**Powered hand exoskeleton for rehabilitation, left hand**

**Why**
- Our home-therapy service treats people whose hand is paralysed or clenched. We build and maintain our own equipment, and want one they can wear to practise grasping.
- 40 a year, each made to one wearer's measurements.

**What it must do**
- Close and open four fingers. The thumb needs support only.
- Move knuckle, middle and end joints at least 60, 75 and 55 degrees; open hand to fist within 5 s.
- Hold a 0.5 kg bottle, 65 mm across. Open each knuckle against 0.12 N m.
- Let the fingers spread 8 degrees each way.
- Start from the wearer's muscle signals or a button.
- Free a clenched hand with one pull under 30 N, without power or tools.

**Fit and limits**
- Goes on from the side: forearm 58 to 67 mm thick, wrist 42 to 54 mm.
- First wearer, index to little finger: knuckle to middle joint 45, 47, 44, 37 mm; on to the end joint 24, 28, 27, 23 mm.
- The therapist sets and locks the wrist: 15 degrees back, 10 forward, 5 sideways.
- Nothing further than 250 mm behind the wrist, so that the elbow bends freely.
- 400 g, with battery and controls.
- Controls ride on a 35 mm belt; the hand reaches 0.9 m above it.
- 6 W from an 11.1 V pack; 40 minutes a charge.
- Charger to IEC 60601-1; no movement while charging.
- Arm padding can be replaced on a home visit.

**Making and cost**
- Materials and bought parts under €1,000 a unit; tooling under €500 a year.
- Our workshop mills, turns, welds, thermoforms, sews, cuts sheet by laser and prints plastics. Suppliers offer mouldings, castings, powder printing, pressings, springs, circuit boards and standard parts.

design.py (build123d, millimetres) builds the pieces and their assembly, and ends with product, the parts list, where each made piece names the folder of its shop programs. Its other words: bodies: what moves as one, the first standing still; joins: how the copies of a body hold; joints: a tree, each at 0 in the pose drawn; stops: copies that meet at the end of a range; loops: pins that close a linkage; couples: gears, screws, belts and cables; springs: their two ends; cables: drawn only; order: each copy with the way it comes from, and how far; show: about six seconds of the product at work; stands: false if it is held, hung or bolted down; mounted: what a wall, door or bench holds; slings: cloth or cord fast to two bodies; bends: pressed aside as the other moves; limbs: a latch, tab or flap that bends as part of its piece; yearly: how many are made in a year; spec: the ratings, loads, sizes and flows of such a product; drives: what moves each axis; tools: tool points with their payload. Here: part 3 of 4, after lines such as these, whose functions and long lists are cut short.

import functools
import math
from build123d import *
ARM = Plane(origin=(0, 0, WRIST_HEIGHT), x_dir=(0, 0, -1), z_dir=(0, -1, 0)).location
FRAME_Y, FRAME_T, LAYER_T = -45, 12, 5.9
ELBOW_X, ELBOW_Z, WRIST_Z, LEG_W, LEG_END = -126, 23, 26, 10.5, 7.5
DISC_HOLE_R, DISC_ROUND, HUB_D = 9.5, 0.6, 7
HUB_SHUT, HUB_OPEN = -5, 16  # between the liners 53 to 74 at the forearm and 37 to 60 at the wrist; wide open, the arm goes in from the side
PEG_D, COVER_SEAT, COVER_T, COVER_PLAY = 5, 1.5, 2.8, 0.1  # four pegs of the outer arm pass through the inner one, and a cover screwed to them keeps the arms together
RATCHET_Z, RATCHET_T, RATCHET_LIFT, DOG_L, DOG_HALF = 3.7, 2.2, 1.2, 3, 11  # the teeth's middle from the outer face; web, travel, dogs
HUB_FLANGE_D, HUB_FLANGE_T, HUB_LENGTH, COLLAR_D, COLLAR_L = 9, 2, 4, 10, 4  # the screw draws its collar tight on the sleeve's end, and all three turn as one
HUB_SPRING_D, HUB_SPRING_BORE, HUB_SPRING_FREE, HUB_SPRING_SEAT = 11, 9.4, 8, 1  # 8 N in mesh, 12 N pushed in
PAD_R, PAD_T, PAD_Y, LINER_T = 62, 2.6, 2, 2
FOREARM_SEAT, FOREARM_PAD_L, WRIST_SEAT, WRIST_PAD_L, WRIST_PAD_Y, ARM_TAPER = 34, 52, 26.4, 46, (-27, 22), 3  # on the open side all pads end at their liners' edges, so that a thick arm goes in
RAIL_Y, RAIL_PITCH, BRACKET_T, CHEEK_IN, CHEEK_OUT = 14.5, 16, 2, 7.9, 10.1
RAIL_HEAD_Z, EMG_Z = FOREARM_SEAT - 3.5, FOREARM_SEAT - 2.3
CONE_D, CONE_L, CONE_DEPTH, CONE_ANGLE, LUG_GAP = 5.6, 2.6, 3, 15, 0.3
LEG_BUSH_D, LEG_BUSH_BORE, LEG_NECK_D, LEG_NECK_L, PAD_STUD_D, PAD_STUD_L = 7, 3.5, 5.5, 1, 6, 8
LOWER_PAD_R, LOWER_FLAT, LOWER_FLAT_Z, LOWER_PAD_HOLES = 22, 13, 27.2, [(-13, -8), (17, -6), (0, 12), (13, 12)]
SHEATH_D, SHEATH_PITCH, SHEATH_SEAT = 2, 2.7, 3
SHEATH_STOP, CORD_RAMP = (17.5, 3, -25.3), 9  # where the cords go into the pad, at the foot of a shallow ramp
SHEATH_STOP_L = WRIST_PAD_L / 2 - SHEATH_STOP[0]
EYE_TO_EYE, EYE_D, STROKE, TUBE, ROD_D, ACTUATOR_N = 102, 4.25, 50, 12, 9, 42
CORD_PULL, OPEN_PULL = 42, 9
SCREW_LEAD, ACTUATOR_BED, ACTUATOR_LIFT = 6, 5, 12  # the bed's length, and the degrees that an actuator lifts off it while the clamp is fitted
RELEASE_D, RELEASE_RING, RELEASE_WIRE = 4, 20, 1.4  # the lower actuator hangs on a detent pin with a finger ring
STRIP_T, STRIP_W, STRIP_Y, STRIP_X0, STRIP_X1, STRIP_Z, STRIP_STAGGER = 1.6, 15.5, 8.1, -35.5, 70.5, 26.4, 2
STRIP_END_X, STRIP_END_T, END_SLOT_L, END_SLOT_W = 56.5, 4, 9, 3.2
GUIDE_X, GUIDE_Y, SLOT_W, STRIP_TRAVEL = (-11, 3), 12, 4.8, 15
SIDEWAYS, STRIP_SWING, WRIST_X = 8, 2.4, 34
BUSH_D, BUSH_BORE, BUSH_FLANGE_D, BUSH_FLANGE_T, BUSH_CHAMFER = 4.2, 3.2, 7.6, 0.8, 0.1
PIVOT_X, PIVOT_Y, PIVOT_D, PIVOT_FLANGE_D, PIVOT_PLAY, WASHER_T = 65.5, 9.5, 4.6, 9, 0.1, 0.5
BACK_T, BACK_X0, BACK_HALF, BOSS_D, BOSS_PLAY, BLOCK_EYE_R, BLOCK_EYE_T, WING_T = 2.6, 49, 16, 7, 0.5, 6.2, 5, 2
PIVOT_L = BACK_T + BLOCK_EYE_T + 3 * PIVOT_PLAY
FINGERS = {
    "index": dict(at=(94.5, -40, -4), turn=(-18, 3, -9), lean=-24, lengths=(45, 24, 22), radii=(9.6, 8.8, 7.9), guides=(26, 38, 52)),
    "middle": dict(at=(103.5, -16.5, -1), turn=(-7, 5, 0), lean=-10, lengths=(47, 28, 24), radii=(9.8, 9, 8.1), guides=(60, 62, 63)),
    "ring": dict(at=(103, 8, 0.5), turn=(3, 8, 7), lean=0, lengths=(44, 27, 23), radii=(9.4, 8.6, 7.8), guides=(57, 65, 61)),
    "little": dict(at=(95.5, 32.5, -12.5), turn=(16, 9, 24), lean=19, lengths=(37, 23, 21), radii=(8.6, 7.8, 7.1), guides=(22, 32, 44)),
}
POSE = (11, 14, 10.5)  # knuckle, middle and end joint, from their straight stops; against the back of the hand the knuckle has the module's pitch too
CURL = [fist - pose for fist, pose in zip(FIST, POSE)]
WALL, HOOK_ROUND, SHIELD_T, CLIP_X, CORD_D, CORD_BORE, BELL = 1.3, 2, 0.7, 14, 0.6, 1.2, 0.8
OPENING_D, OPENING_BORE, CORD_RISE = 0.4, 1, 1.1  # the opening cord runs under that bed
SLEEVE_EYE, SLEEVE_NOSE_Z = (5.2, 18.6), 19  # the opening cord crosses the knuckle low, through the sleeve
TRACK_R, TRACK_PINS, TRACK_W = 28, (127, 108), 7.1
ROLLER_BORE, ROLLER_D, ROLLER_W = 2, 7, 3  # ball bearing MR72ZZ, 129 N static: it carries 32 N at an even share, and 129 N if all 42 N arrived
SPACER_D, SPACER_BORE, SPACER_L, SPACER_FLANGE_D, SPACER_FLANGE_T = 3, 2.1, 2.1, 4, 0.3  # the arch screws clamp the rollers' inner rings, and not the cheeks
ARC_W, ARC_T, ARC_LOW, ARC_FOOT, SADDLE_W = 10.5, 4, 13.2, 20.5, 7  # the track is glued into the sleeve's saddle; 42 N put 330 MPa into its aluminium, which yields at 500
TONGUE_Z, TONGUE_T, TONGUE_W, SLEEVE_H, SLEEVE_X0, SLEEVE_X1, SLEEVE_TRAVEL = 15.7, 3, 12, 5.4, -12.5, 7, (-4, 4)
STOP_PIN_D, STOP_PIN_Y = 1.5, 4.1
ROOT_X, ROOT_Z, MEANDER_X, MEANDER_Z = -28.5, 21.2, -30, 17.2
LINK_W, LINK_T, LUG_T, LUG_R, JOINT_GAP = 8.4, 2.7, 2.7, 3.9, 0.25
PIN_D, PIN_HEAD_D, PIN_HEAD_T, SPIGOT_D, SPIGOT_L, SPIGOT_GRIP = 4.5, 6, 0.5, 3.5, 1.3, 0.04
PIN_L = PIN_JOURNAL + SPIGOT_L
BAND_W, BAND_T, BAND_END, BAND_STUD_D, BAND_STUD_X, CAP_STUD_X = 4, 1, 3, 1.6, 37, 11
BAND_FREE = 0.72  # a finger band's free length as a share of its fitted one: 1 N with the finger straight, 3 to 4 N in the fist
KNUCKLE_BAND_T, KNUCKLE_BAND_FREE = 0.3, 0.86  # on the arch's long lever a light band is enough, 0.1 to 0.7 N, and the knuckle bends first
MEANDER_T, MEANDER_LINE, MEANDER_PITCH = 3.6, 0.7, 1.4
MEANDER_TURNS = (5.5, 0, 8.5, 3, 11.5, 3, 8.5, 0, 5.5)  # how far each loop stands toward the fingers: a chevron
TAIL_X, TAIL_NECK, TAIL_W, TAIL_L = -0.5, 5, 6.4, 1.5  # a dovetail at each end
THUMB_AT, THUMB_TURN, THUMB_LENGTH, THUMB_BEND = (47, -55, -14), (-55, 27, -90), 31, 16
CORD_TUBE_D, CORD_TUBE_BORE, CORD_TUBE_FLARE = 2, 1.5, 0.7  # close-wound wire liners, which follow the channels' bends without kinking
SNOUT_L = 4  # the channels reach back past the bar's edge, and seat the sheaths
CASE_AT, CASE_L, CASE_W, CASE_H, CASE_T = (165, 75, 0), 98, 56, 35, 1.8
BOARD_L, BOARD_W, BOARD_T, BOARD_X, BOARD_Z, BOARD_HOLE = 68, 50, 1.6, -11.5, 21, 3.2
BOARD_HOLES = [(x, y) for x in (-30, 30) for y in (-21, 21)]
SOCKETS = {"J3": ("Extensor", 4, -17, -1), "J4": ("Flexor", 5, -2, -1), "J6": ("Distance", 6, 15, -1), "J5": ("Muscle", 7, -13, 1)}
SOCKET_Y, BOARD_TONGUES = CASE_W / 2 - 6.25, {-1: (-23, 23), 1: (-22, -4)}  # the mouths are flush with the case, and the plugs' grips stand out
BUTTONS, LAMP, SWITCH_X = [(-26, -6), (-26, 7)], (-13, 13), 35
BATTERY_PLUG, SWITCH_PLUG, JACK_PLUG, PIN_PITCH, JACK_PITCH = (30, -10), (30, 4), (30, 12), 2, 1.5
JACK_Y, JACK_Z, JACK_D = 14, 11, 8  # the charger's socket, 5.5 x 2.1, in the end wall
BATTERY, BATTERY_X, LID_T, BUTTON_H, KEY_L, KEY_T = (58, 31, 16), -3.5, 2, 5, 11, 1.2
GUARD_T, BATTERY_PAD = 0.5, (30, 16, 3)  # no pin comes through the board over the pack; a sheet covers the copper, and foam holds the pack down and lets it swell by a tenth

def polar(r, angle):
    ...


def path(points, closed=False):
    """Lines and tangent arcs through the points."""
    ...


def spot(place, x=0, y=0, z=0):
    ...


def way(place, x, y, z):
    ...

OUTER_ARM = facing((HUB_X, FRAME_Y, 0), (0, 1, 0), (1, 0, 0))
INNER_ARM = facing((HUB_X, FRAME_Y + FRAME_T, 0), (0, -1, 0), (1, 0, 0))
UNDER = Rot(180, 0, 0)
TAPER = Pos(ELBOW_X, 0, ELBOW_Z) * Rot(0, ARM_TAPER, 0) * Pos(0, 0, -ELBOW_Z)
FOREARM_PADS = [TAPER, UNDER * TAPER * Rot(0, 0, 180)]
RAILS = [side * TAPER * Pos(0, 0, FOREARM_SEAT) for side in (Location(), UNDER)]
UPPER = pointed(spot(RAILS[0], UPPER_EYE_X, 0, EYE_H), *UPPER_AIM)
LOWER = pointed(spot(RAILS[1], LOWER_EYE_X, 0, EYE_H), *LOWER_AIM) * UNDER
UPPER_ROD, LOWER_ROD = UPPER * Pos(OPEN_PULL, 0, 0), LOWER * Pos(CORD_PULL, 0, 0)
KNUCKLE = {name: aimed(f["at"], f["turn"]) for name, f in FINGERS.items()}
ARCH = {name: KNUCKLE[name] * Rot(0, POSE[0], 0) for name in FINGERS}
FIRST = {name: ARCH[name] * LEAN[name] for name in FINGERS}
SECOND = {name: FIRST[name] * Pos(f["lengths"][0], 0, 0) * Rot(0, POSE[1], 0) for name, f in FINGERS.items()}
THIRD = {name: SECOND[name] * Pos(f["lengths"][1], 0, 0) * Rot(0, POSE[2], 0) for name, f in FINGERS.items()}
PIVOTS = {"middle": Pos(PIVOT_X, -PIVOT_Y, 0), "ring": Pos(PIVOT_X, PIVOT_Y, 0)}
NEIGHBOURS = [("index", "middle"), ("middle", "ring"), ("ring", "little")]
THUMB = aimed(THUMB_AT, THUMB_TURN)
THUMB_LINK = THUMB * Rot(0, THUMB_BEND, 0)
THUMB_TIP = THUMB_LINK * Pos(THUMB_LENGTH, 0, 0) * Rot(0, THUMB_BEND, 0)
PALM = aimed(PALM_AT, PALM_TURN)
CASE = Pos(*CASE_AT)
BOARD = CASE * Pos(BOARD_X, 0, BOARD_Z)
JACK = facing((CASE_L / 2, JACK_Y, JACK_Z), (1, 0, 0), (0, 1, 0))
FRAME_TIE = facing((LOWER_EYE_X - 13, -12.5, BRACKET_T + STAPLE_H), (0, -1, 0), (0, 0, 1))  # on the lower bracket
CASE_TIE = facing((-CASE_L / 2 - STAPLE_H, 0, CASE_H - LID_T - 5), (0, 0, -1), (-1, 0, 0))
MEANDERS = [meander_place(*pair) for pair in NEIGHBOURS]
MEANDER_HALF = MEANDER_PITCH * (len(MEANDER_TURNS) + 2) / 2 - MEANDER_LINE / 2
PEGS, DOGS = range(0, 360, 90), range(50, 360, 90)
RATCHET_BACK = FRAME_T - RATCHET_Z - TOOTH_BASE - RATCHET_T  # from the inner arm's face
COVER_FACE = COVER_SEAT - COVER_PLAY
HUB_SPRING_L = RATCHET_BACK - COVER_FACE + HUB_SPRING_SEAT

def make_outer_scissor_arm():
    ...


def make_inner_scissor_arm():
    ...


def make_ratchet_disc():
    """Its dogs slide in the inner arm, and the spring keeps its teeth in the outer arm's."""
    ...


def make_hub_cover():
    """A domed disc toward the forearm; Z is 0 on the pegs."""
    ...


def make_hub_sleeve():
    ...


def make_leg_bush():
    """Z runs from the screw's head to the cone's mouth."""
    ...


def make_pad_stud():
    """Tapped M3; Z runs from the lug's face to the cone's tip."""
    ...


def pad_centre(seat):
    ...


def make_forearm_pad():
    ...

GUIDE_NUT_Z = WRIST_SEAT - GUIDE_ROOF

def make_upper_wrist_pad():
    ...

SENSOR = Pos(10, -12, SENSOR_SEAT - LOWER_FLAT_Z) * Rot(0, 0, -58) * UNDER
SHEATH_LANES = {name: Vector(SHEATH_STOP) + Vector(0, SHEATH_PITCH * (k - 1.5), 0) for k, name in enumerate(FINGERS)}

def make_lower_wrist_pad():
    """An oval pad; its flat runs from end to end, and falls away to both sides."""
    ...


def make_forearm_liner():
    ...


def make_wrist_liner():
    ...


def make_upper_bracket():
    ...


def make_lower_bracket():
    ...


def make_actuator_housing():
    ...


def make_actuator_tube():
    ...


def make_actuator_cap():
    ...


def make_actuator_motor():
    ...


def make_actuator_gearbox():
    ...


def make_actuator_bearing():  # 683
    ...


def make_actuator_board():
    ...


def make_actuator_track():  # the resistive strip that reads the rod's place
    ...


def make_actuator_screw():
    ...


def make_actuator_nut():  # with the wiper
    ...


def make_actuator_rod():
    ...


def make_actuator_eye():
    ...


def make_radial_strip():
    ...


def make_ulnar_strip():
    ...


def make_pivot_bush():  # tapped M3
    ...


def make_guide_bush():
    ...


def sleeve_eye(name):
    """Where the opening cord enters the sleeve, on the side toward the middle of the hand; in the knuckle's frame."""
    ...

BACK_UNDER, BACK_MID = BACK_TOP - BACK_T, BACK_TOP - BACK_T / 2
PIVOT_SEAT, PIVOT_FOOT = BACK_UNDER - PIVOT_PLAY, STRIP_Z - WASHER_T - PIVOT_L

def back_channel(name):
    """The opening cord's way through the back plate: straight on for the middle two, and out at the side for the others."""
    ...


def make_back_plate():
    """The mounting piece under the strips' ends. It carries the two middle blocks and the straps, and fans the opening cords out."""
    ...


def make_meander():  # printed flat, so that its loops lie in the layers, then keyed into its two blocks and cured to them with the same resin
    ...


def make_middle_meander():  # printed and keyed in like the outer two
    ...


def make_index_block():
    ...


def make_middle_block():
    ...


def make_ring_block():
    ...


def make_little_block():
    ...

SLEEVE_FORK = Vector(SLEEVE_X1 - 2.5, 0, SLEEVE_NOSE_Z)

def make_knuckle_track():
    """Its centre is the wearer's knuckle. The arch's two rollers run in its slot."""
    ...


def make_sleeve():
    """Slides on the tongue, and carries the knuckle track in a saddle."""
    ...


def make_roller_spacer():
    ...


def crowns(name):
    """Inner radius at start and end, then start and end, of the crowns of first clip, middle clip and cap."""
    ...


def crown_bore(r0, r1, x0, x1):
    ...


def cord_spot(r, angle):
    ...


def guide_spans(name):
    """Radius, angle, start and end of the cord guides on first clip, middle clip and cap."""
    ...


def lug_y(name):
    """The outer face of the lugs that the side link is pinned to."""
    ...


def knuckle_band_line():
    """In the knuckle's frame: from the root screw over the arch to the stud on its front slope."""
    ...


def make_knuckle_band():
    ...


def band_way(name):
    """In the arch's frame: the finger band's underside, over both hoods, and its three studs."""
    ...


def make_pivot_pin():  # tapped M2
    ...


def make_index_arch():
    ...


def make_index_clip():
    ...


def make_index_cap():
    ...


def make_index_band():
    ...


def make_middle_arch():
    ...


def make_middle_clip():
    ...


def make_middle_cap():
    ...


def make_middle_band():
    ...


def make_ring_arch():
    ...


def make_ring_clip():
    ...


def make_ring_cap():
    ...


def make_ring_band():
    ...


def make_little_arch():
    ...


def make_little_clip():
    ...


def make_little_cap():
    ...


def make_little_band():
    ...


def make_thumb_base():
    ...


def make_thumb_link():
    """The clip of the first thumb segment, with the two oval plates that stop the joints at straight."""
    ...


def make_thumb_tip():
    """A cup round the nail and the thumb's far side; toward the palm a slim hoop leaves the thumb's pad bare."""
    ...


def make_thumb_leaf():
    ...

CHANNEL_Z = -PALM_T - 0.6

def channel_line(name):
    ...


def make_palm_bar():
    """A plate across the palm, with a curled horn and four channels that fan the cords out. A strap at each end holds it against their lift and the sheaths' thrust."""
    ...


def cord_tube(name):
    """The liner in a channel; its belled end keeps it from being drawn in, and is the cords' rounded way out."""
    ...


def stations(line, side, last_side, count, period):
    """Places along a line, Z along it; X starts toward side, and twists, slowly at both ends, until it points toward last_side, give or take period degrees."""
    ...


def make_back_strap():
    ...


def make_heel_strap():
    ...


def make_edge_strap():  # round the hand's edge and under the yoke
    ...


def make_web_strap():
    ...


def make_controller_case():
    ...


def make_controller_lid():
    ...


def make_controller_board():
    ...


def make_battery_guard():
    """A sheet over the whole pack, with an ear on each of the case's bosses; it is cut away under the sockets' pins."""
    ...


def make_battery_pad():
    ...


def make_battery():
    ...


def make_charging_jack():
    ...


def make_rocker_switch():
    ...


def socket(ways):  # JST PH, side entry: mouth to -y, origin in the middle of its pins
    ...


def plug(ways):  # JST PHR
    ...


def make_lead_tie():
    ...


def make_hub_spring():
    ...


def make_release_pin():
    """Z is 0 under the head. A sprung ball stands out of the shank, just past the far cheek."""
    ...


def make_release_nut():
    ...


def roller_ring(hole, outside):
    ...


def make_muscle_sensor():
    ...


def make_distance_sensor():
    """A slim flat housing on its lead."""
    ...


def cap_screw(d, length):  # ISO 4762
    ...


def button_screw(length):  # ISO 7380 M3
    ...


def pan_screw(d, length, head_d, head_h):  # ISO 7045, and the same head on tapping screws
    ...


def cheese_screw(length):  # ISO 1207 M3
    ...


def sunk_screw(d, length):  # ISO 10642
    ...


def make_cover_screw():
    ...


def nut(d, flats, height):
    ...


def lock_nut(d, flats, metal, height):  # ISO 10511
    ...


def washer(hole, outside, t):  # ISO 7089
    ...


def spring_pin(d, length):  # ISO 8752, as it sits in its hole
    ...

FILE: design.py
# ---------------------------------------------------------------- assembly

SIDES = [Location(), Pos(0, 2 * PAD_Y, 0) * UNDER]
WRIST_BOLTS = [Pos(0, 0, WRIST_Z), Pos(0, 0, -WRIST_Z)]
LEGS = [*(at * Pos(0, FRAME_Y, ELBOW_Z) for at in FOREARM_PADS), *(at * Pos(0, FRAME_Y, 0) for at in WRIST_BOLTS)]  # under the four screws' heads
GUIDES = [(x, y) for x in GUIDE_X for y in (-GUIDE_Y, GUIDE_Y)]
GUIDE_TOP, PIVOT_TOP = STRIP_Z + STRIP_T + BUSH_FLANGE_T, STRIP_Z + STRIP_END_T
TO_THUMB, TO_LITTLE = Rot(90, 0, 0), Rot(-90, 0, 0)  # turn a part's z toward -Y and +Y

ACTUATORS, RODS = [UPPER, LOWER], [UPPER_ROD, LOWER_ROD]
TRACK = [ARCH[name] * Pos(polar(TRACK_R, a)[0], 0, polar(TRACK_R, a)[1]) for name in FINGERS for a in TRACK_PINS]
ARCH_GRIP, RACE_D = ROLLER_W / 2 + SPACER_L + SPACER_FLANGE_T, 3.8
RATCHET, COVER = INNER_ARM * Pos(0, 0, RATCHET_BACK), INNER_ARM * Pos(0, 0, COVER_FACE) * UNDER
CORD_PIN = LOWER_ROD * Pos(EYE_TO_EYE, 0, 0) * TO_THUMB  # its Z points to the little finger
PLUGS = {ref: BOARD * Pos(x, side * SOCKET_Y, BOARD_T) * Rot(0, 0, 90 + 90 * side) for ref, (_, _, x, side) in SOCKETS.items()}
TIES = [ARM * RAILS[1] * FRAME_TIE, CASE * CASE_TIE]
SWITCH = CASE * Pos(SWITCH_X, 0, CASE_H) * Rot(0, 0, 90)

if __name__ == "__main__":
    sleeve, track, meander, leaf, pin = make_sleeve(), make_knuckle_track(), make_meander(), make_thumb_leaf(), make_pivot_pin()
    nut_m2, nut_m3, spacer = nut(2, 4, 1.6), nut(3, 5.5, 2.4), make_roller_spacer()
    assembly = Compound(children=[
        ARM * OUTER_ARM * make_outer_scissor_arm(),  # Outer scissor arm-1
        ARM * INNER_ARM * make_inner_scissor_arm(),  # Inner scissor arm-1
        ARM * RATCHET * make_ratchet_disc(),  # Ratchet disc-1
        ARM * RATCHET * make_hub_sleeve(),  # Hub sleeve-1
        ARM * RATCHET * Pos(0, 0, HUB_LENGTH) * washer(5.3, COLLAR_D, COLLAR_L),  # Hub washer-1
        ARM * RATCHET * Pos(0, 0, HUB_LENGTH + COLLAR_L) * cap_screw(5, 10),  # Hub screw-1
        ARM * RATCHET * UNDER * make_hub_spring(),  # Hub spring-1
        ARM * COVER * make_hub_cover(),  # Hub cover-1
        *[ARM * COVER * Pos(*polar(DISC_HOLE_R, angle), COVER_T) * make_cover_screw() for angle in PEGS],  # Cover screw
        *[ARM * at * make_forearm_pad() for at in FOREARM_PADS],  # Forearm pad
        ARM * make_upper_wrist_pad(),  # Upper wrist pad-1
        ARM * make_lower_wrist_pad(),  # Lower wrist pad-1
        *[ARM * at * TAPER * Pos(0, PAD_Y, pad_centre(FOREARM_SEAT)) * make_forearm_liner() for at in SIDES],  # Forearm liner
        *[ARM * at * Pos(0, PAD_Y, pad_centre(WRIST_SEAT)) * make_wrist_liner() for at in SIDES],  # Wrist liner
        *[ARM * at * Pos(0, PAD_Y, EMG_Z) * UNDER * make_muscle_sensor() for at in FOREARM_PADS],  # Muscle sensor
        ARM * SENSOR * make_distance_sensor(),  # Distance sensor-1
        *[ARM * at * TO_THUMB * cap_screw(3, 20) for at in LEGS[:2]],  # Leg screw
        *[ARM * at * TO_THUMB * cheese_screw(16) for at in LEGS[2:]],  # Wrist screw
        *[ARM * at * TO_LITTLE * make_leg_bush() for at in LEGS],  # Leg bush
        *[ARM * at * Pos(0, FRAME_T + LUG_GAP, 0) * TO_THUMB * make_pad_stud() for at in LEGS],  # Pad stud
        ARM * RAILS[0] * make_upper_bracket(),  # Upper bracket-1
        ARM * RAILS[1] * make_lower_bracket(),  # Lower bracket-1
        *[ARM * at * Pos(0, y, RAIL_HEAD_Z) * UNDER * sunk_screw(3, 10) for at in FOREARM_PADS for y in (-RAIL_Y, RAIL_Y)],  # Rail screw
        *[ARM * at * Pos(0, y, FOREARM_SEAT + BRACKET_T) * washer(3.2, 7, 0.5) for at in FOREARM_PADS for y in (-RAIL_Y, RAIL_Y)],  # Rail washer
        *[ARM * at * Pos(0, y, FOREARM_SEAT + BRACKET_T + 0.5) * nut_m3 for at in FOREARM_PADS for y in (-RAIL_Y, RAIL_Y)],  # Rail nut
        *[ARM * at * make_actuator_housing() for at in ACTUATORS],  # Actuator housing
        *[ARM * at * make_actuator_tube() for at in ACTUATORS],  # Actuator tube
        *[ARM * at * make_actuator_cap() for at in ACTUATORS],  # Actuator cap
        *[ARM * at * make_actuator_motor() for at in ACTUATORS],  # Actuator motor
        *[ARM * at * make_actuator_gearbox() for at in ACTUATORS],  # Actuator gearbox
        *[ARM * at * make_actuator_bearing() for at in ACTUATORS],  # Actuator bearing
        *[ARM * at * make_actuator_board() for at in ACTUATORS],  # Actuator board
        *[ARM * at * make_actuator_track() for at in ACTUATORS],  # Actuator track
        *[ARM * at * make_actuator_screw() for at in ACTUATORS],  # Actuator screw
        *[ARM * at * make_actuator_nut() for at in RODS],  # Actuator nut
        *[ARM * at * make_actuator_rod() for at in RODS],  # Actuator rod
        *[ARM * at * make_actuator_eye() for at in RODS],  # Actuator eye
        ARM * Pos(spot(UPPER)) * Pos(0, -CHEEK_OUT, 0) * TO_THUMB * pan_screw(4, 30, 8, 3.1),  # Eye bolt-1
        ARM * Pos(spot(UPPER)) * Pos(0, CHEEK_OUT, 0) * TO_LITTLE * lock_nut(4, 7, 3.2, 5),  # Eye nut-1
        ARM * Pos(spot(LOWER)) * Pos(0, CHEEK_OUT, 0) * TO_LITTLE * Rot(0, 0, 45) * make_release_pin(),  # Release pin-1
        ARM * CORD_PIN * Pos(0, 0, 5) * washer(4.3, 9, 0.8),  # Cord washer-1
        ARM * CORD_PIN * Pos(0, 0, 5.8) * cap_screw(4, 16),  # Cord screw-1
        ARM * CORD_PIN * Pos(0, 0, 3) * nut(4, 7, 2),  # Cord nut-1
        ARM * CORD_PIN * Pos(0, 0, -3) * UNDER * make_release_nut(),  # Release nut-1
        ARM * Pos(0, -STRIP_Y, STRIP_Z) * make_radial_strip(),  # Radial strip-1
        ARM * Pos(0, STRIP_Y, STRIP_Z) * make_ulnar_strip(),  # Ulnar strip-1
        *[ARM * Pos(x, y, GUIDE_TOP) * UNDER * make_guide_bush() for x, y in GUIDES],  # Guide bush
        *[ARM * Pos(x, y, GUIDE_TOP) * button_screw(6) for x, y in GUIDES],  # Guide screw
        *[ARM * Pos(x, y, GUIDE_NUT_Z - 2.4) * nut_m3 for x, y in GUIDES],  # Guide nut
        ARM * make_back_plate(),  # Back plate-1
        *[ARM * at * Pos(0, 0, PIVOT_FOOT - BUSH_FLANGE_T) * make_pivot_bush() for at in PIVOTS.values()],  # Pivot bush
        *[ARM * at * Pos(0, 0, z) * washer(3.2, 7, WASHER_T) for z in (STRIP_Z - WASHER_T, PIVOT_TOP) for at in PIVOTS.values()],  # Pivot washer
        *[ARM * at * Pos(0, 0, PIVOT_TOP + WASHER_T) * button_screw(10) for at in PIVOTS.values()],  # Pivot screw
        *[ARM * at * Pos(0, 0, -MEANDER_T / 2) * meander for at in MEANDERS[::2]],  # Meander
        ARM * MEANDERS[1] * Pos(0, 0, -MEANDER_T / 2) * make_middle_meander(),  # Middle meander-1
        *[ARM * KNUCKLE[name] * sleeve for name in FINGERS],  # Sleeve
        *[ARM * KNUCKLE[name] * Pos(0, ARC_T / 2, 0) * TO_THUMB * track for name in FINGERS],  # Knuckle track
        *[ARM * KNUCKLE[name] * Pos(0, STOP_PIN_Y, TONGUE_Z - 2.5) * spring_pin(STOP_PIN_D, 5) for name in FINGERS],  # Stop pin
        *[ARM * KNUCKLE[name] * make_knuckle_band() for name in FINGERS],  # Knuckle band
        *[ARM * KNUCKLE[name] * Pos(ROOT_X, 0, ROOT_Z + KNUCKLE_BAND_T) * pan_screw(2.2, 6.5, 4.2, 1.8) for name in FINGERS],  # Root screw
        *[ARM * at * TO_THUMB * roller_ring(ROLLER_BORE, RACE_D) for at in TRACK],  # Roller hub
        *[ARM * at * TO_THUMB * roller_ring(RACE_D + 0.06, ROLLER_D) for at in TRACK],  # Roller
        *[ARM * at * side * Pos(0, 0, -ARCH_GRIP) * spacer for at in TRACK for side in (TO_LITTLE, TO_THUMB)],  # Roller spacer
        *[ARM * at * Pos(0, -ARCH_GRIP, 0) * TO_THUMB * pan_screw(2, 10, 4, 1.6) for at in TRACK],  # Arch screw
        *[ARM * at * Pos(0, ARCH_GRIP, 0) * TO_LITTLE * nut_m2 for at in TRACK],  # Arch nut
        *[ARM * at[name] * Pos(0, lug_y(name) - LUG_T + PIN_HEAD_T, 0) * TO_LITTLE * pin for name in FINGERS for at in (SECOND, THIRD)],  # Pivot pin
        *[ARM * at[name] * Pos(0, lug_y(name) + JOINT_GAP + LINK_T, 0) * TO_LITTLE * sunk_screw(2, 5) for name in FINGERS for at in (SECOND, THIRD)],  # Link screw
        ARM * KNUCKLE["index"] * make_index_block(),  # Index block-1
        ARM * FIRST["index"] * make_index_arch(),  # Index arch-1
        ARM * SECOND["index"] * make_index_clip(),  # Index clip-1
        ARM * THIRD["index"] * make_index_cap(),  # Index cap-1
        ARM * FIRST["index"] * make_index_band(),  # Index band-1
        ARM * KNUCKLE["middle"] * make_middle_block(),  # Middle block-1
        ARM * FIRST["middle"] * make_middle_arch(),  # Middle arch-1
        ARM * SECOND["middle"] * make_middle_clip(),  # Middle clip-1
        ARM * THIRD["middle"] * make_middle_cap(),  # Middle cap-1
        ARM * FIRST["middle"] * make_middle_band(),  # Middle band-1
        ARM * KNUCKLE["ring"] * make_ring_block(),  # Ring block-1
        ARM * FIRST["ring"] * make_ring_arch(),  # Ring arch-1
        ARM * SECOND["ring"] * make_ring_clip(),  # Ring clip-1
        ARM * THIRD["ring"] * make_ring_cap(),  # Ring cap-1
        ARM * FIRST["ring"] * make_ring_band(),  # Ring band-1
        ARM * KNUCKLE["little"] * make_little_block(),  # Little block-1
        ARM * FIRST["little"] * make_little_arch(),  # Little arch-1
        ARM * SECOND["little"] * make_little_clip(),  # Little clip-1
        ARM * THIRD["little"] * make_little_cap(),  # Little cap-1
        ARM * FIRST["little"] * make_little_band(),  # Little band-1
        ARM * THUMB * make_thumb_base(),  # Thumb base-1
        ARM * THUMB_LINK * make_thumb_link(),  # Thumb link-1
        ARM * THUMB_TIP * make_thumb_tip(),  # Thumb tip-1
        *[ARM * at * leaf for at in (THUMB, THUMB_LINK * Pos(THUMB_LENGTH, 0, 0))],  # Thumb leaf
        ARM * PALM * make_palm_bar(),  # Palm bar-1
        ARM * PALM * cord_tube("index"),  # Index cord tube-1
        ARM * PALM * cord_tube("middle"),  # Middle cord tube-1
        ARM * PALM * cord_tube("ring"),  # Ring cord tube-1
        ARM * PALM * cord_tube("little"),  # Little cord tube-1
        ARM * make_back_strap(),  # Back strap-1
        ARM * make_heel_strap(),  # Heel strap-1
        ARM * make_web_strap(),  # Web strap-1
        ARM * make_edge_strap(),  # Edge strap-1
        CASE * make_controller_case(),  # Controller case-1
        CASE * make_controller_lid(),  # Controller lid-1
        BOARD * make_controller_board(),  # Controller board-1
        CASE * Pos(BOARD_X + BATTERY_X, 0, CASE_T) * make_battery(),  # Battery-1
        CASE * Pos(BOARD_X + BATTERY_X, 0, CASE_T + BATTERY[2]) * make_battery_pad(),  # Battery pad-1
        BOARD * Pos(0, 0, -GUARD_T) * make_battery_guard(),  # Battery guard-1
        CASE * JACK * make_charging_jack(),  # Charging jack-1
        CASE * JACK * Pos(0, 0, -CASE_T) * UNDER * nut(JACK_D, 10, 2),  # Jack nut-1
        SWITCH * make_rocker_switch(),  # Main switch-1
        PLUGS["J3"] * socket(SOCKETS["J3"][1]),  # Extensor socket-1
        PLUGS["J3"] * plug(SOCKETS["J3"][1]),  # Extensor plug-1
        PLUGS["J4"] * socket(SOCKETS["J4"][1]),  # Flexor socket-1
        PLUGS["J4"] * plug(SOCKETS["J4"][1]),  # Flexor plug-1
        PLUGS["J5"] * socket(SOCKETS["J5"][1]),  # Muscle socket-1
        PLUGS["J5"] * plug(SOCKETS["J5"][1]),  # Muscle plug-1
        PLUGS["J6"] * socket(SOCKETS["J6"][1]),  # Distance socket-1
        PLUGS["J6"] * plug(SOCKETS["J6"][1]),  # Distance plug-1
        *[at * make_lead_tie() for at in TIES],  # Lead tie
        *[CASE * Pos(BOARD_X + x, y, CASE_H) * pan_screw(2.9, 22, 5.5, 2.4) for x, y in BOARD_HOLES],  # Lid screw
    ])


# ---------------------------------------------------------------- product

def at(place, x=0, y=0, z=0):
    return [round(v, 3) for v in spot(ARM * place, x, y, z)]


def to(place, x, y, z):
    return [round(v, 5) for v in way(ARM * place, x, y, z)]


def copies(name, *numbers):
    return [f"{name}-{k}" for k in numbers]


def made(name, material, finish):
    return {name: {"folder": name.lower().replace(" ", "_"), "material": material, "finish": finish}}


HERE = Location()
WHITE, DARK = "#f2efee plastic", "blackened steel"
ACTUATOR = "Actuonix L12-50-100-12-I lead screw linear actuator with gearbox, 12 V 3 W, 42 N, 50 mm"
ACTUATOR_PARTS = {"housing": ("black plastic", "PA6-GF30", 6.5), "tube": ("aluminium", "aluminium 6063-T6", 6), "cap": ("black plastic", "PA6-GF30", 0.3), "motor": ("steel", "steel DC01", 11),
                  "gearbox": ("brass", "brass C360", 4), "bearing": ("steel", "bearing steel 100Cr6", 0.4), "board": ("green plastic", "FR4", 2.5), "track": ("black plastic", "PET", 0.2),
                  "screw": ("steel", "stainless steel 303", 3.3), "nut": ("black plastic", "acetal (POM)", 1.2), "rod": ("aluminium", "aluminium 6063-T6", 4), "eye": ("black plastic", "PA6-GF30", 0.6)}
PRINTED = ["Outer scissor arm", "Inner scissor arm", "Ratchet disc", "Hub cover", "Forearm pad", "Upper wrist pad", "Lower wrist pad", "Upper bracket", "Lower bracket", "Radial strip", "Ulnar strip", "Back plate",
           "Meander", "Middle meander", "Sleeve", "Thumb base", "Thumb link", "Thumb tip", "Palm bar", *(f"{name.title()} {part}" for name in FINGERS for part in ("block", "arch", "clip", "cap"))]

pieces = {}
for name in PRINTED:
    pieces |= made(name, "resin", WHITE)
for name, material, finish in (("Thumb leaf", "spring steel", DARK), ("Hub sleeve", "brass C360", "brass"),
                               ("Pivot bush", "free-cutting steel 11SMnPb30", DARK), ("Guide bush", "free-cutting steel 11SMnPb30", DARK),
                               ("Pivot pin", "stainless steel 303", "stainless steel"), ("Roller spacer", "stainless steel 303", "stainless steel"),
                               ("Forearm liner", "foam", "#dcdcdc foam"), ("Wrist liner", "foam", "#dcdcdc foam"),
                               *((name, "aluminium 7075-T6", "aluminium") for name in ("Leg bush", "Pad stud", "Knuckle track")),
                               ("Battery guard", "PC", WHITE), ("Battery pad", "foam", "#dcdcdc foam"),
                               ("Controller case", "PETG", WHITE), ("Controller lid", "PETG", WHITE), ("Controller board", "FR4", "green plastic")):
    pieces |= made(name, material, finish)
for name in ("Radial strip", "Ulnar strip", "Meander", "Middle meander", "Thumb leaf"):
    pieces[name]["flexible"] = True
pieces["Hub sleeve"]["threads"] = [{"male": False, "d": 5, "pitch": 0.8, "from": [0, 0, -HUB_FLANGE_T], "to": [0, 0, HUB_LENGTH]}]
pieces["Pivot bush"]["threads"] = [{"male": False, "d": 3, "pitch": 0.5, "from": [0, 0, 0], "to": [0, 0, BUSH_FLANGE_T + PIVOT_L]}]
pieces["Pivot pin"]["threads"] = [{"male": False, "d": 2, "pitch": 0.4, "from": [0, 0, -PIN_HEAD_T], "to": [0, 0, PIN_L]}]
pieces["Pad stud"]["threads"] = [{"male": False, "d": 3, "pitch": 0.5, "from": [0, 0, -PAD_STUD_L], "to": [0, 0, LUG_GAP + CONE_L]}]
pieces |= {f"Actuator {part}": {"bought": ACTUATOR, "finish": finish, "material": material, "grams": grams} for part, (finish, material, grams) in ACTUATOR_PARTS.items()}
pieces |= {name: {"bought": size, "finish": "zinc steel"} for name, size in {
    "Hub screw": "ISO4762 M5x10", "Leg screw": "ISO4762 M3x20", "Rail screw": "ISO10642 M3x10", "Rail washer": "ISO7089 M3", "Rail nut": "ISO4032 M3",
    "Eye bolt": "ISO7045 M4x30", "Eye nut": "ISO10511 M4", "Cord screw": "ISO4762 M4x16", "Cord washer": "ISO7089 M4", "Guide nut": "ISO4032 M3",
    "Arch screw": "ISO7045 M2x10", "Arch nut": "ISO4032 M2", "Lid screw": "TAPPING 2.9x22"}.items()}
pieces |= {name: {"bought": size, "finish": DARK} for name, size in {"Pivot screw": "ISO7380 M3x10", "Pivot washer": "ISO7089 M3", "Root screw": "TAPPING 2.2x6.5", "Cord nut": "ISO4035 M4"}.items()}
pieces |= {f"{name} band": {"bought": f"flat elastic tape {BAND_W} x {thickness}, {round(free * path(line).length)} between its end holes unstretched", "material": "rubber", "finish": "#26262c rubber", "grams": grams}
           for name, line, thickness, free, grams in [("Knuckle", knuckle_band_line(), KNUCKLE_BAND_T, KNUCKLE_BAND_FREE, 0.1), *((name.title(), band_way(name)[0], BAND_T, BAND_FREE, 0.2) for name in FINGERS)]}
pieces |= {f"{name.title()} cord tube": {"bought": f"close-wound stainless cable liner {CORD_TUBE_D} x {CORD_TUBE_BORE}, {round(path(channel_line(name)).length + 1)} long, one end belled",
                                        "material": "stainless steel 304", "finish": "stainless steel", "grams": 0.25} for name in FINGERS}
pieces |= {name: {"bought": "ball bearing MR72ZZ, 2 x 7 x 3", "material": "bearing steel 100Cr6", "finish": "steel", "grams": grams} for name, grams in (("Roller hub", 0.15), ("Roller", 0.35))}
pieces |= {f"{name} strap": {"bought": f"woven nylon tape 10 mm, {length} long, hot-cut", "material": "fabric", "finish": "black fabric", "grams": grams} for name, length, grams in (("Back", 35, 0.3), ("Heel", 66, 0.5), ("Web", 73, 0.6), ("Edge", 91, 0.7))}
for name, ways, *_ in SOCKETS.values():
    pieces |= {f"{name} socket": {"bought": f"JST S{ways}B-PH-K socket 2 A", "material": "PA6", "finish": "white plastic", "grams": round(0.08 * ways, 1)},
               f"{name} plug": {"bought": f"JST PHR-{ways} plug 2 A", "material": "PA6", "finish": "white plastic", "grams": round(0.05 * ways, 1)}}
pieces |= {
    "Muscle sensor": {"bought": "dry-electrode EMG sensor 5 V 0.02 W", "material": "ABS", "finish": "dark grey plastic", "grams": 2},
    "Distance sensor": {"bought": "time-of-flight distance sensor module 5 V 0.1 W", "material": "ABS", "finish": "black plastic", "grams": 0.8},
    "Link screw": {"bought": "ISO10642 M2x5", "finish": "#f2efee paint"},
    "Main switch": {"bought": "SWITCH rocker"},
    "Charging jack": {"bought": "JACK 5.5x2.1"},
    "Jack nut": {"bought": "panel nut M8 x 1, 10 across flats", "material": "brass C360", "finish": "zinc steel", "grams": 0.6,
                 "threads": [{"male": False, "d": JACK_D, "pitch": 1, "from": [0, 0, 0], "to": [0, 0, 2]}]},
    "Hub washer": {"bought": f"spacer 5.3 x {COLLAR_D} x {COLLAR_L}", "material": "aluminium 6061-T6", "finish": "aluminium", "grams": 0.6},
    "Hub spring": {"bought": f"crest-to-crest wave spring {HUB_SPRING_D} x {HUB_SPRING_BORE}, free length {HUB_SPRING_FREE}, 3 N/mm", "material": "stainless spring steel 301", "finish": "stainless steel", "grams": 0.2},
    "Cover screw": {"bought": "countersunk thread-forming screw for plastics 2.5 x 10", "material": "stainless steel 304", "finish": "stainless steel", "grams": 0.3,
                    "threads": [{"male": True, "d": 2.5, "pitch": -1.1, "from": [0, 0, -1.25], "to": [0, 0, -10]}]},
    "Guide screw": {"bought": "button head socket screw ISO 7380, M3 x 6, with polyamide locking patch DIN 267-28", "material": "bolt steel 23MnB4", "finish": DARK, "grams": 0.5,
                    "threads": [{"male": True, "d": 3, "pitch": 0.5, "from": [0, 0, 0], "to": [0, 0, -6]}]},
    "Release pin": {"bought": f"ball detent pin {RELEASE_D} x 20 with pull ring, 10 N to draw", "material": "stainless steel 303", "finish": "stainless steel", "grams": 4},
    "Stop pin": {"bought": "slotted spring pin ISO 8752, 1.5 x 5", "material": "stainless spring steel 301", "finish": "stainless steel", "grams": 0.05},
    "Wrist screw": {"bought": "slotted cheese head screw ISO 1207, M3 x 16", "material": "bolt steel 23MnB4", "finish": "zinc steel", "grams": 1.1,
                    "threads": [{"male": True, "d": 3, "pitch": 0.5, "from": [0, 0, 0], "to": [0, 0, -16]}]},
    "Release nut": {"bought": "knurled nylon thumb nut M4, 9 x 4", "material": "PA6", "finish": "black plastic", "grams": 0.3,
                    "threads": [{"male": False, "d": 4, "pitch": 0.7, "from": [0, 0, 0], "to": [0, 0, 4]}]},
    "Lead tie": {"bought": "nylon cable tie 2.5 wide", "material": "PA6", "finish": "white plastic", "grams": 0.2},
    "Battery": {"bought": "lithium polymer battery 11.1 V 500 mAh with protection and balancing board and thermistor", "material": "PVC", "finish": "#2a4fa0 plastic", "grams": 46}}

CASE_PARTS, ROD_PARTS = ("housing", "tube", "cap", "motor", "gearbox", "bearing", "board", "track"), ("nut", "rod", "eye")


def actuator(k, parts=ACTUATOR_PARTS):
    return [f"Actuator {part}-{k}" for part in parts]


bodies = {
    "frame": ["Forearm pad-2", "Pad stud-2", "Leg screw-2", "Lower bracket-1"],
    "outer arm": ["Outer scissor arm-1", *copies("Leg bush", 2, 3), "Hub cover-1", *copies("Cover screw", 1, 2, 3, 4), "Hub spring-1"],
    "inner arm": ["Inner scissor arm-1", *copies("Leg bush", 1, 4)],
    "ratchet": ["Ratchet disc-1", "Hub sleeve-1", "Hub washer-1", "Hub screw-1"],
    "upper forearm pad": ["Forearm pad-1", "Pad stud-1", "Leg screw-1", "Forearm liner-1", "Muscle sensor-1", "Upper bracket-1", *copies("Rail screw", 1, 2), *copies("Rail washer", 1, 2), *copies("Rail nut", 1, 2),
                          "Eye bolt-1", "Eye nut-1"],
    "upper wrist pad": ["Upper wrist pad-1", "Pad stud-3", "Wrist screw-1", "Wrist liner-1", *(f"Guide {part}-{k}" for part in ("bush", "screw", "nut") for k in (1, 2, 3, 4))],
    "lower wrist pad": ["Lower wrist pad-1", "Pad stud-4", "Wrist screw-2", "Wrist liner-2", "Distance sensor-1"],
    "upper actuator": actuator(1, CASE_PARTS), "upper screw": ["Actuator screw-1"], "upper rod": actuator(1, ROD_PARTS),
    "lower actuator": actuator(2, CASE_PARTS), "lower screw": ["Actuator screw-2"], "lower rod": [*actuator(2, ROD_PARTS), "Cord washer-1", "Cord screw-1", "Cord nut-1", "Release nut-1"],
    "ulnar strip": ["Ulnar strip-1"], "radial strip": ["Radial strip-1"],
    **{f"{side} strip end": [f"Pivot bush-{k}", f"Pivot screw-{k}", *copies("Pivot washer", k, k + 2)] for k, side in enumerate(("radial", "ulnar"), 1)},
    "hand": ["Back plate-1", "Back strap-1", "Heel strap-1", "Web strap-1", "Edge strap-1", "Palm bar-1", *(f"{name.title()} cord tube-1" for name in FINGERS), "Thumb base-1", "Thumb leaf-1"],
    "thumb link": ["Thumb link-1", "Thumb leaf-2"], "thumb tip": ["Thumb tip-1"],
    "index meander": ["Meander-1"], "little meander": ["Meander-2"]}

PADS = [("upper forearm", "Forearm pad-1", "Inner"), ("lower forearm", "Forearm pad-2", "Outer"), ("upper wrist", "Upper wrist pad-1", "Outer"), ("lower wrist", "Lower wrist pad-1", "Inner")]
joins = [["Hub sleeve-1", "Ratchet disc-1", "glue"], ["Release pin-1", "Lower bracket-1", "snap"],
         *(join for k, (_, pad, arm) in enumerate(PADS, 1) for join in ([f"Pad stud-{k}", pad, "glue"], [f"Leg bush-{k}", f"{arm} scissor arm-1", "glue"])),
         *([nut_copy, "Upper wrist pad-1", "glue"] for nut_copy in copies("Guide nut", 1, 2, 3, 4)),
         # Liners, sensors and battery sit on double-sided tape, and peel off
         ["Forearm liner-1", "Forearm pad-1", "glue"], ["Forearm liner-2", "Forearm pad-2", "glue"], ["Wrist liner-1", "Upper wrist pad-1", "glue"], ["Wrist liner-2", "Lower wrist pad-1", "glue"],
         ["Muscle sensor-1", "Forearm pad-1", "glue"], ["Muscle sensor-2", "Forearm pad-2", "glue"], ["Distance sensor-1", "Lower wrist pad-1", "glue"], ["Battery-1", "Controller case-1", "glue"],
         ["Battery pad-1", "Battery-1", "glue"],
         ["Meander-1", "Index block-1", "glue"], ["Middle meander-1", "Middle block-1", "glue"], ["Meander-2", "Little block-1", "glue"],
         ["Thumb leaf-1", "Thumb base-1", "glue"], ["Thumb leaf-1", "Thumb link-1", "glue"], ["Thumb leaf-2", "Thumb link-1", "glue"], ["Thumb leaf-2", "Thumb tip-1", "glue"],
         ["Back strap-1", "Thumb base-1", "sew"], ["Heel strap-1", "Thumb base-1", "sew"], ["Heel strap-1", "Palm bar-1", "sew"], ["Web strap-1", "Palm bar-1", "sew"],
         ["Edge strap-1", "Palm bar-1", "sew"], ["Edge strap-1", "Back plate-1", "sew"], ["Back strap-1", "Back plate-1", "snap"], ["Web strap-1", "Back plate-1", "snap"],
         ["Lead tie-1", "Lower bracket-1", "tie"], ["Lead tie-2", "Controller case-1", "tie"],
         ["Main switch-1", "Controller lid-1", "snap"], *([f"{name} socket-1", "Controller board-1", "solder"] for name, *_ in SOCKETS.values()),
         # Plugs hold by their friction locks, and are pulled out by hand
         *([f"{name} plug-1", f"{name} socket-1", "press"] for name, *_ in SOCKETS.values())]


def hinge(name, on, moves, place, axis=(0, 1, 0), span=None, **more):
    return {"name": name, "type": "hinge", "on": on, "moves": moves, "at": at(place), "axis": to(place, *axis), **({"range": list(span)} if span else {}), **more}


def slide(name, on, moves, place, span, **more):
    return {"name": name, "type": "slide", "on": on, "moves": moves, "at": at(place), "axis": to(place, 1, 0, 0), "range": list(span), **more}


SPREAD, TWIST, WRIST_BEND = 10, 4, (-20, 15)
STRAIGHT = {"flexor": STROKE - CORD_PULL, "extensor": -OPEN_PULL}
GRASP = {"flexor": -0.8 * CORD_PULL, "extensor": 0.8 * (STROKE - OPEN_PULL)}
THUMB_OUT = {"thumb knuckle": -12, "thumb end": -12}  # it has no drive: the thing to be grasped pushes it aside, and its leaves bring it back
WRISTS = [Pos(WRIST_X, y, STRIP_Z + STRIP_T / 2) for y in (-STRIP_Y, STRIP_Y)]
STRIP_GUIDES = [Pos(sum(GUIDE_X) / 2, y, STRIP_Z + STRIP_T / 2) for y in (-GUIDE_Y, GUIDE_Y)]
MEANDER_COPIES = ["Meander-1", "Middle meander-1", "Meander-2"]
OUTER = [("index", "middle", 1, 1), ("little", "ring", 3, -1)]  # the outer fingers: neighbour, meander, and the meander's end that is keyed into the neighbour
LIFTED = {"upper tilt": -ACTUATOR_LIFT, "lower tilt": ACTUATOR_LIFT}  # while clamp and pads are set
SWIVELS = [("inner arm", "upper forearm pad", -1), ("frame", "outer arm", -1), ("outer arm", "upper wrist pad", 1), ("inner arm", "lower wrist pad", -1)]
joints = [
    hinge("clamp", "outer arm", "inner arm", OUTER_ARM * Pos(0, 0, FRAME_T / 2), (0, 0, 1), (HUB_SHUT, HUB_OPEN), after={"hub button": RATCHET_LIFT, **LIFTED}, holds_by=["Ratchet disc-1", "Outer scissor arm-1"]),
    slide("hub button", "inner arm", "ratchet", RATCHET * Rot(0, 90, 0), (0, RATCHET_LIFT)),
    # Each pad is turned back by half the clamp's angle
    *(hinge(f"{name} swivel", on, moves, leg * Pos(0, FRAME_T - CONE_L / 2, 0), (0, s, 0), (HUB_SHUT / 2, HUB_OPEN / 2), after=LIFTED, holds_by=[f"Pad stud-{k}", f"Leg bush-{k}"])
      for k, ((name, *_), leg, (on, moves, s)) in enumerate(zip(PADS, LEGS, SWIVELS), 1)),
    *(hinge(f"{side} tilt", on, f"{side} actuator", Pos(spot(place)), span=sorted((0, LIFTED[f"{side} tilt"])), holds_by="load") for side, on, place in (("upper", "upper forearm pad", UPPER), ("lower", "frame", LOWER))),

    slide("extensor", "upper actuator", "upper rod", UPPER * Pos(90, 0, 0), (-OPEN_PULL, STROKE - OPEN_PULL)),
    hinge("upper screw", "upper actuator", "upper screw", UPPER * Pos(35.5, 0, 0), (1, 0, 0)),
    slide("flexor", "lower actuator", "lower rod", LOWER * Pos(90, 0, 0), (-CORD_PULL, STROKE - CORD_PULL), after={"extensor": STROKE - OPEN_PULL}),
    hinge("lower screw", "lower actuator", "lower screw", LOWER * Pos(35.5, 0, 0), (1, 0, 0)),
    # The wrist is set with the guide screws slack, and stays so once they clamp the strips
    slide("strip slide", "upper wrist pad", "ulnar strip", STRIP_GUIDES[1], (0, STRIP_TRAVEL), holds_by=["Guide bush-4", "Ulnar strip-1"]),
    {"name": "radial strip", "type": "turn-slide", "on": "upper wrist pad", "moves": "radial strip", "at": at(STRIP_GUIDES[0]), "axis": to(HERE, 1, 0, 0), "about": to(HERE, 0, 0, 1),
     "range": {"slide": [-STRIP_STAGGER, STRIP_TRAVEL], "turn": [-STRIP_SWING, STRIP_SWING]}, "holds_by": ["Guide bush-3", "Radial strip-1"]},
    hinge("wrist bend", "ulnar strip", "ulnar strip end", WRISTS[1], span=WRIST_BEND, flexes="Ulnar strip-1"),
    hinge("radial bend", "radial strip", "radial strip end", WRISTS[0], span=WRIST_BEND, flexes="Radial strip-1"),
    hinge("wrist sideways", "ulnar strip end", "hand", PIVOTS["ring"] * Pos(0, 0, BACK_UNDER), (0, 0, 1), (-SIDEWAYS, SIDEWAYS), after={"strip slide": 3}, holds_by="hand"),
    hinge("thumb knuckle", "hand", "thumb link", THUMB, span=(-THUMB_BEND + 2, 20), flexes="Thumb leaf-1"),
    hinge("thumb end", "thumb link", "thumb tip", THUMB_TIP, span=(-THUMB_BEND + 2, 20), flexes="Thumb leaf-2"),
    *(hinge(f"{name} spread", "hand", f"{name} root", PIVOTS[name] * Pos(0, 0, PIVOT_SEAT - BLOCK_EYE_T / 2), (0, 0, 1), (-SPREAD, SPREAD), after={f"{other} spread": -outward * SPREAD})
      for name, other, outward in (("middle", "ring", -1), ("ring", "middle", 1))),
    # Nothing drives the outer meanders: they bow a little as their modules settle on the wearer's hand, and give as the fingers spread
    *(hinge(f"{name} roll", f"{inner} root", f"{name} meander", MEANDERS[k - 1] * Pos(TAIL_X, s * MEANDER_HALF, 0), (1, 0, 0), (-TWIST, TWIST), flexes=MEANDER_COPIES[k - 1]) for name, inner, k, s in OUTER),
    *(hinge(f"{name} spread", f"{name} meander", f"{name} root", MEANDERS[k - 1] * Pos(MEANDER_TURNS[3], s * MEANDER_PITCH, 0), (0, 0, 1), (-SPREAD, SPREAD), flexes=MEANDER_COPIES[k - 1]) for name, _, k, s in OUTER)]
loops = [{"between": ["radial strip end", "hand"], "type": "ball", "at": at(PIVOTS["middle"], 0, 0, BACK_UNDER), "axis": to(HERE, 0, 0, 1)}]
couples = [{"follows": f"{side} screw", "drive": drive, "ratio": -360 / SCREW_LEAD, "between": [f"Actuator screw-{k}", f"Actuator nut-{k}"], "unit": True}
           for k, side, drive in ((1, "upper", "extensor"), (2, "lower", "flexor"))]
stops = [{"joint": "clamp", "at": end, "between": ["Outer scissor arm-1", "Inner scissor arm-1"]} for end in (HUB_SHUT, HUB_OPEN)]
stops += [{"joint": "strip slide", "at": 0, "between": ["Ulnar strip-1", "Guide bush-4"]}, {"joint": "radial strip.slide", "at": STRIP_TRAVEL, "between": ["Radial strip-1", "Guide bush-1"]}]
stops += [{"joint": f"{side} tilt", "at": 0, "between": [f"Actuator housing-{k}", f"{side.title()} bracket-1"]} for k, side in enumerate(("upper", "lower"), 1)]
stops += [{"joint": "hub button", "at": end, "between": ["Ratchet disc-1", f"{arm} scissor arm-1"]} for end, arm in ((0, "Outer"), (RATCHET_LIFT, "Inner"))]
stops += [{"joint": f"{name} swivel", "at": end / 2, "between": [pad, f"{arm} scissor arm-1"]} for name, pad, arm in PADS for end in (HUB_SHUT, HUB_OPEN)]
springs = [{"copy": "Hub spring-1", "from": ["outer arm", at(RATCHET, 0, 0, -HUB_SPRING_L)], "to": ["ratchet", at(RATCHET)]},
           *({"copy": copy, **{end: [f"{name} root", at(place, TAIL_X, s * (MEANDER_HALF + TAIL_L))] for end, name, s in zip(("from", "to"), pair, (-1, 1))}}
             for copy, place, pair in zip(MEANDER_COPIES, MEANDERS, NEIGHBOURS))]
bends, slings = [], []

for k, name in enumerate(FINGERS, 1):
    n, pair = name.title(), (2 * k - 1, 2 * k)
    bodies |= {f"{name} root": [f"{n} block-1", f"Root screw-{k}", f"Knuckle band-{k}"], f"{name} sleeve": [f"Sleeve-{k}", f"Knuckle track-{k}", f"Stop pin-{k}"],
               f"{name} first": [f"{n} arch-1", f"{n} band-1", *copies("Arch screw", *pair), *copies("Arch nut", *pair), *copies("Roller hub", *pair), *copies("Roller spacer", *range(4 * k - 3, 4 * k + 1))],
               f"{name} second": [f"{n} clip-1", *copies("Pivot pin", *pair), *copies("Link screw", *pair)], f"{name} third": [f"{n} cap-1"], **{f"roller {j}": [f"Roller-{j}"] for j in pair}}
    joins += [[f"Stop pin-{k}", f"Sleeve-{k}", "press"], [f"Knuckle track-{k}", f"Sleeve-{k}", "glue"], *([pin_copy, f"{n} clip-1", "press"] for pin_copy in copies("Pivot pin", *pair)),
              [f"Knuckle band-{k}", f"{n} arch-1", "snap"], [f"{n} band-1", f"{n} arch-1", "snap"], [f"{n} band-1", f"{n} cap-1", "snap"]]
    joints.append(slide(f"{name} slide", f"{name} root", f"{name} sleeve", KNUCKLE[name] * Pos(0, 0, TONGUE_Z), SLEEVE_TRAVEL, holds_by="hand"))
    chain = ("sleeve", "first", "second", "third")
    for j, (joint, place) in enumerate((("MCP", KNUCKLE[name]), ("PIP", SECOND[name] * Pos(0, lug_y(name), 0)), ("DIP", THIRD[name] * Pos(0, lug_y(name), 0)))):
        joints.append(hinge(f"{name} {joint}", f"{name} {chain[j]}", f"{name} {chain[j + 1]}", place, span=(-POSE[j], CURL[j])))
        # Both cords cross all three joints and only pull: from straight to the fist the flexor draws 42 to 44 mm while the extensor pays out, and back again the extensor draws 45 to 46 mm.
        couples.append({"follows": f"{name} {joint}", "drive": "flexor", "ratio": -CURL[j] / CORD_PULL, "cable": True})
    joints += [hinge(f"roller {j}", f"{name} first", f"roller {j}", TRACK[j - 1]) for j in pair]
    couples += [{"follows": f"roller {j}", "drive": f"{name} MCP", "between": [f"Roller-{j}", f"Knuckle track-{k}"], "friction": True} for j in pair]
    slings += [[f"Knuckle band-{k}", f"{name} root", f"{name} first"], [f"{n} band-1", f"{name} first", f"{name} third"]]
    bends += [[f"Knuckle band-{k}", f"Knuckle track-{k}"], [f"{n} band-1", f"{n} clip-1"]]
bodies["middle root"].append("Middle meander-1")


SHEATH_BOW = [((16, 1.5, 2.6), (1, 0, 0.35)), ((31, -3, 4.6), (1, -0.35, -0.05))]  # they lie on the wrist in a slack bow, and are cut to it once it is set


def sheath_way(name):
    """From the floor of its seat on the wrist pad, under the heel strap, to the floor of its seat in the palm bar."""
    lane, (x, y) = SHEATH_LANES[name], channel_line(name)[0]
    bunched = lane + (Vector(SHEATH_STOP) - lane) * (1 - SHEATH_D / SHEATH_PITCH)
    return [*(("lower wrist pad", lane + Vector(SHEATH_STOP_L - depth, 0, 0), (1, 0, 0)) for depth in (SHEATH_SEAT, 0)),
            *((body, bunched + Vector(offset), heading) for body, (offset, heading) in zip(("lower wrist pad", "hand"), SHEATH_BOW)),
            *(("hand", spot(PALM, x - SNOUT_L + depth, y, CHANNEL_Z), way(PALM, 1, 0, 0)) for depth in (0, SHEATH_SEAT))]


def sheath(name):
    """Bowden sheath: close-wound stainless wire under a plastic skin, 2 x 1.5, glued into both seats. It holds the two strands of one finger."""
    return {"d": SHEATH_D, "finish": "#d9cfc2 plastic", "through": [[body, at(HERE, *p), to(HERE, *heading)] for body, p, heading in sheath_way(name)]}


# Evenly shared, 42 N gives each finger 10.5 N, of which sheaths and liners leave 8 N. Half closed, the closing cords' levers are 15 to 21, 9 to 12 and 6 to 8 mm;
# less the bands' 17, 35 and 30 N mm, that is 100 to 150, 40 to 60 and 20 to 35 N mm at the joints. Round a 65 mm bottle a finger presses with 2 to 4 N, the four with 12 N:
# with the palm's reaction and a friction of 0.6 they hold 0.5 kg twice over. The opening cords' levers are 15.5, 12 and 9.5 mm, and the bands help them.
# Across the wrist the sheaths take the closing cords' thrust: the pull doesn't bend the wrist, and the wrist's angle costs no stroke. The opening cords run in the seam
# between the clamped strips, which keep their length. Beyond the palm bar the thrust goes through the wearer's finger bones.
# Without power the rods give at 22 N. One pull of 20 to 25 N draws the release pin: the lower actuator slides out of its bracket toward the wrist, and the cords go slack.
def closing_cord(k, name):
    """PTFE-coated wire, one length a finger: from the clamp through sheath, palm bar and guides, across the cap's pad, and back."""
    def run(side):
        lane, lift = 2 * k + (side > 0) - 3.5, side * 0.35
        out, length = (Vector(0.25, 0.95, -0.2).normalized(), 92) if lane == 3.5 else (Vector(0.12 + 0.07 * lane, 0.3, -0.9).normalized(), 62)
        eye, droop = LOWER_ROD * Pos(EYE_TO_EYE, 0, 0), Vector(14 + 1.5 * lane, 0, 0)
        grip = spot(eye, 0, -4.7, 4.9)
        points = [("lower rod", at(HERE, *(grip + out * length + droop)), to(HERE, *(out * -length - droop * 2))), ("lower rod", at(HERE, *(grip + out * 4)), to(HERE, *(out * -1))),
                  ("lower rod", at(eye, -4.1, -4.65, 2), to(eye, -0.4, 0, -1)), ("lower rod", at(eye, -3.6, -4.65, -2.6), to(eye, 0.6, 0, -0.8)), ("lower rod", at(eye, 0.5, -4.3 - 0.1 * lane, -4.4), to(eye, 1, 0, 0)),
                  ("lower wrist pad", at(HERE, SHEATH_STOP[0] - CORD_RAMP, SHEATH_STOP[1] + CORD_D * (lane + 1), -LOWER_FLAT_Z - CORD_D), to(HERE, 1, 0.06 * (lane - 1), 0.15)),
                  ("lower wrist pad", at(Pos(SHEATH_LANES[name]), 0, 0, lift), to(HERE, 1, 0, 0.2)),
                  *((body, at(Pos(p), 0, 0, lift), to(HERE, *heading)) for body, p, heading in sheath_way(name))]
        line = path(channel_line(name))
        points += [("hand", at(PALM, *(edge @ t + Vector(0, 0, CHANNEL_Z + lift))), to(PALM, *(edge % t))) for edge, t in [(line, 0), *((edge, 1) for edge in line.order_edges())]]
        for body, place, (r, angle, x0, x1) in zip(("first", "second", "third"), (FIRST, SECOND, THIRD), guide_spans(name)):
            points += [(f"{name} {body}", at(place[name], x, *cord_spot(r, side * angle)), to(place[name], 1, 0, 0)) for x in (x0, x1)]
        return points + [(f"{name} third", at(THIRD[name], x1 + 3, *cord_spot(r, side * angle * 0.6)), to(THIRD[name], 0.3, *polar(-side, side * angle * 0.6)))]

    r, _, _, x = guide_spans(name)[2]
    pad = (f"{name} third", at(THIRD[name], x + 4, *cord_spot(r, 0)), to(THIRD[name], 0, 1, 0))
    return {"d": CORD_D, "finish": "#d9cfc2 plastic", "through": [*map(list, run(-1)), list(pad), *([body, p, [-v for v in d]] for body, p, d in run(1)[::-1])]}


def opening_cord(left, right):
    """Braided polyethylene, one length for two fingers, so that it evens out their pull: from a cap through shells, sleeve, back plate, the strips' seam and the upper rod's eye, and on to the other cap."""
    def run(name, side):
        points = []
        for body, place, back in zip(("third", "second", "first"), (THIRD, SECOND, FIRST), crowns(name)[::-1]):
            rear, front = (spot(place[name], *end) for end in crown_bore(*back))
            points += [(f"{name} {body}", p, rear - front) for p in (front, rear)]
        nose, fork, entry = (spot(KNUCKLE[name], *p) for p in ((SLEEVE_X1, 0, SLEEVE_NOSE_Z - 0.4), SLEEVE_FORK, sleeve_eye(name)))
        line = Pos(0, 0, BACK_MID + level / 2) * path(back_channel(name)[::-1])
        exit, rod = line @ 0, spot(UPPER_ROD, EYE_TO_EYE + 4, side * 3.3, level - 1)
        seam = [Vector(x + side + 8 * level, 0, z) for x, z in ((BACK_X0 - 7, STRIP_Z), (BACK_X0 - 14, STRIP_Z + STRIP_T + OPENING_D))]
        points += [(f"{name} sleeve", nose, way(KNUCKLE[name], -1, 0, 0.5)), (f"{name} sleeve", fork, entry - fork), (f"{name} sleeve", entry, entry - fork),
                   (f"{name} sleeve", entry + (exit - entry).normalized(), exit - entry), ("hand", exit - line % 0, exit - entry),
                   *(("hand", edge @ t, edge % t) for edge, t in [(line, 0), *((edge, 1) for edge in line.order_edges())]),
                   *(("hand", p, seam[1] - seam[0]) for p in seam), ("upper rod", rod, rod - seam[1])]
        return [[body, at(HERE, *p), to(HERE, *heading)] for body, p, heading in points]

    level = OPENING_D * (0.6 if left in PIVOTS else -0.6)
    through_eye = [["upper rod", at(UPPER_ROD, EYE_TO_EYE + (EYE_D - OPENING_D) / 2 - 0.1, y, level), to(UPPER, 0, 1, 0)] for y in (-2.8, 2.8)]
    return {"d": OPENING_D, "finish": WHITE, "through": [*run(left, -1), *through_eye, *([body, p, [-v for v in d]] for body, p, d in run(right, 1)[::-1])]}


# A metre of lead lies between the ties, enough to reach forward (0.6 m) and overhead (0.9 m) from the belt; its slack lies round the case
SLACK = [(80, 52, 345), (108, 100, 210), (112, 135, 60), (135, 145, 12), (175, 146, 5), (228, 125, 5), (243, 70, 5), (222, 12, 5), (165, -4, 5), (108, 0, 7), (80, 35, 36), (92, 68, 70)]
HARNESS = Edge.make_spline([spot(TIES[0], 0, 0, 6), *map(Vector, SLACK), spot(TIES[1], 0, 0, -8)], [way(tie, 0, 0, 1) for tie in TIES])
HARNESS_STATIONS = stations(HARNESS, *(way(tie, 1, 0, 0) for tie in TIES), 30, 360)


def lead(d, colour, points, lane, ref, pin):
    """A lead from the forearm, with slack for the clamp, through both ties, at its lane in the bundle, and in a slack bow to its plug."""
    _, ways, _, side = SOCKETS[ref]
    end, (top, low) = PLUGS[ref] * Pos(PIN_PITCH * (pin - (ways - 1) / 2), -8.2, 2.4), (tie * Pos(*lane) for tie in TIES)
    bow, drop = spot(end, 0, -20 + side * pin), spot(low)
    tail = [(spot(top, 0, 0, -6), way(top, 0, 0, 1)), *((spot(place, *lane), way(place, 0, 0, 1)) for place in HARNESS_STATIONS),
            (spot(low, 0, 0, 3), (0, 0, -1)), (drop + Vector(-2, side * 22, -14), (0, side, 0)),
            (Vector(drop.X + 14, bow.Y, 16 + lane[0]), (1, 0, 0.2)), *((spot(end, 0, y), way(end, 0, 1, 0)) for y in (-5, 0))]
    return {"d": d, "finish": colour + " plastic", "through": [[body, at(HERE, *p), to(HERE, *heading)] for body, p, heading in points] + [["frame", list(p), list(heading)] for p, heading in tail]}


# Supply: an 11.1 V 500 mAh pack, on J1 behind a 1.1 A fuse. The rocker switch on J2 cuts both rails, and is the stop.
# Motor rail, 11.1 V 0.42 A: through the transistor that the watchdog drops; a shunt for each actuator, by which the controller limits its pull, and both together to 0.42 A.
#   Upper actuator (motor, driver, resistive strip): ribbon to J3, 4 ways. Lower actuator: ribbon to J4, 5 ways. Red supply, black ground, white command, blue position.
# Logic rail, 5 V 0.06 A from the regulator: microcontroller, open and close buttons, lamp; distance sensor by the blue lead to J6, 6 ways; muscle sensors by the white leads to J5, 7 ways.
#   J5 also takes a programmer or an EEG host, in place of the electrodes. In daily use all four plugs stay in.
# Charging, 15 V 0.1 A from a medical adapter (IEC 60601-1, two means of patient protection): by the jack and J7 to the charger chip, which gives the pack 0.1 A up to 12.3 V (4.10 V a cell),
#   stops at a tenth of that current, and reads its thermistor. The pack's own board taps and balances the cells. With the adapter in, the motor rail stays off.
cables = [*(closing_cord(k, name) for k, name in enumerate(FINGERS)), *map(sheath, FINGERS), opening_cord("index", "little"), opening_cord("middle", "ring")]
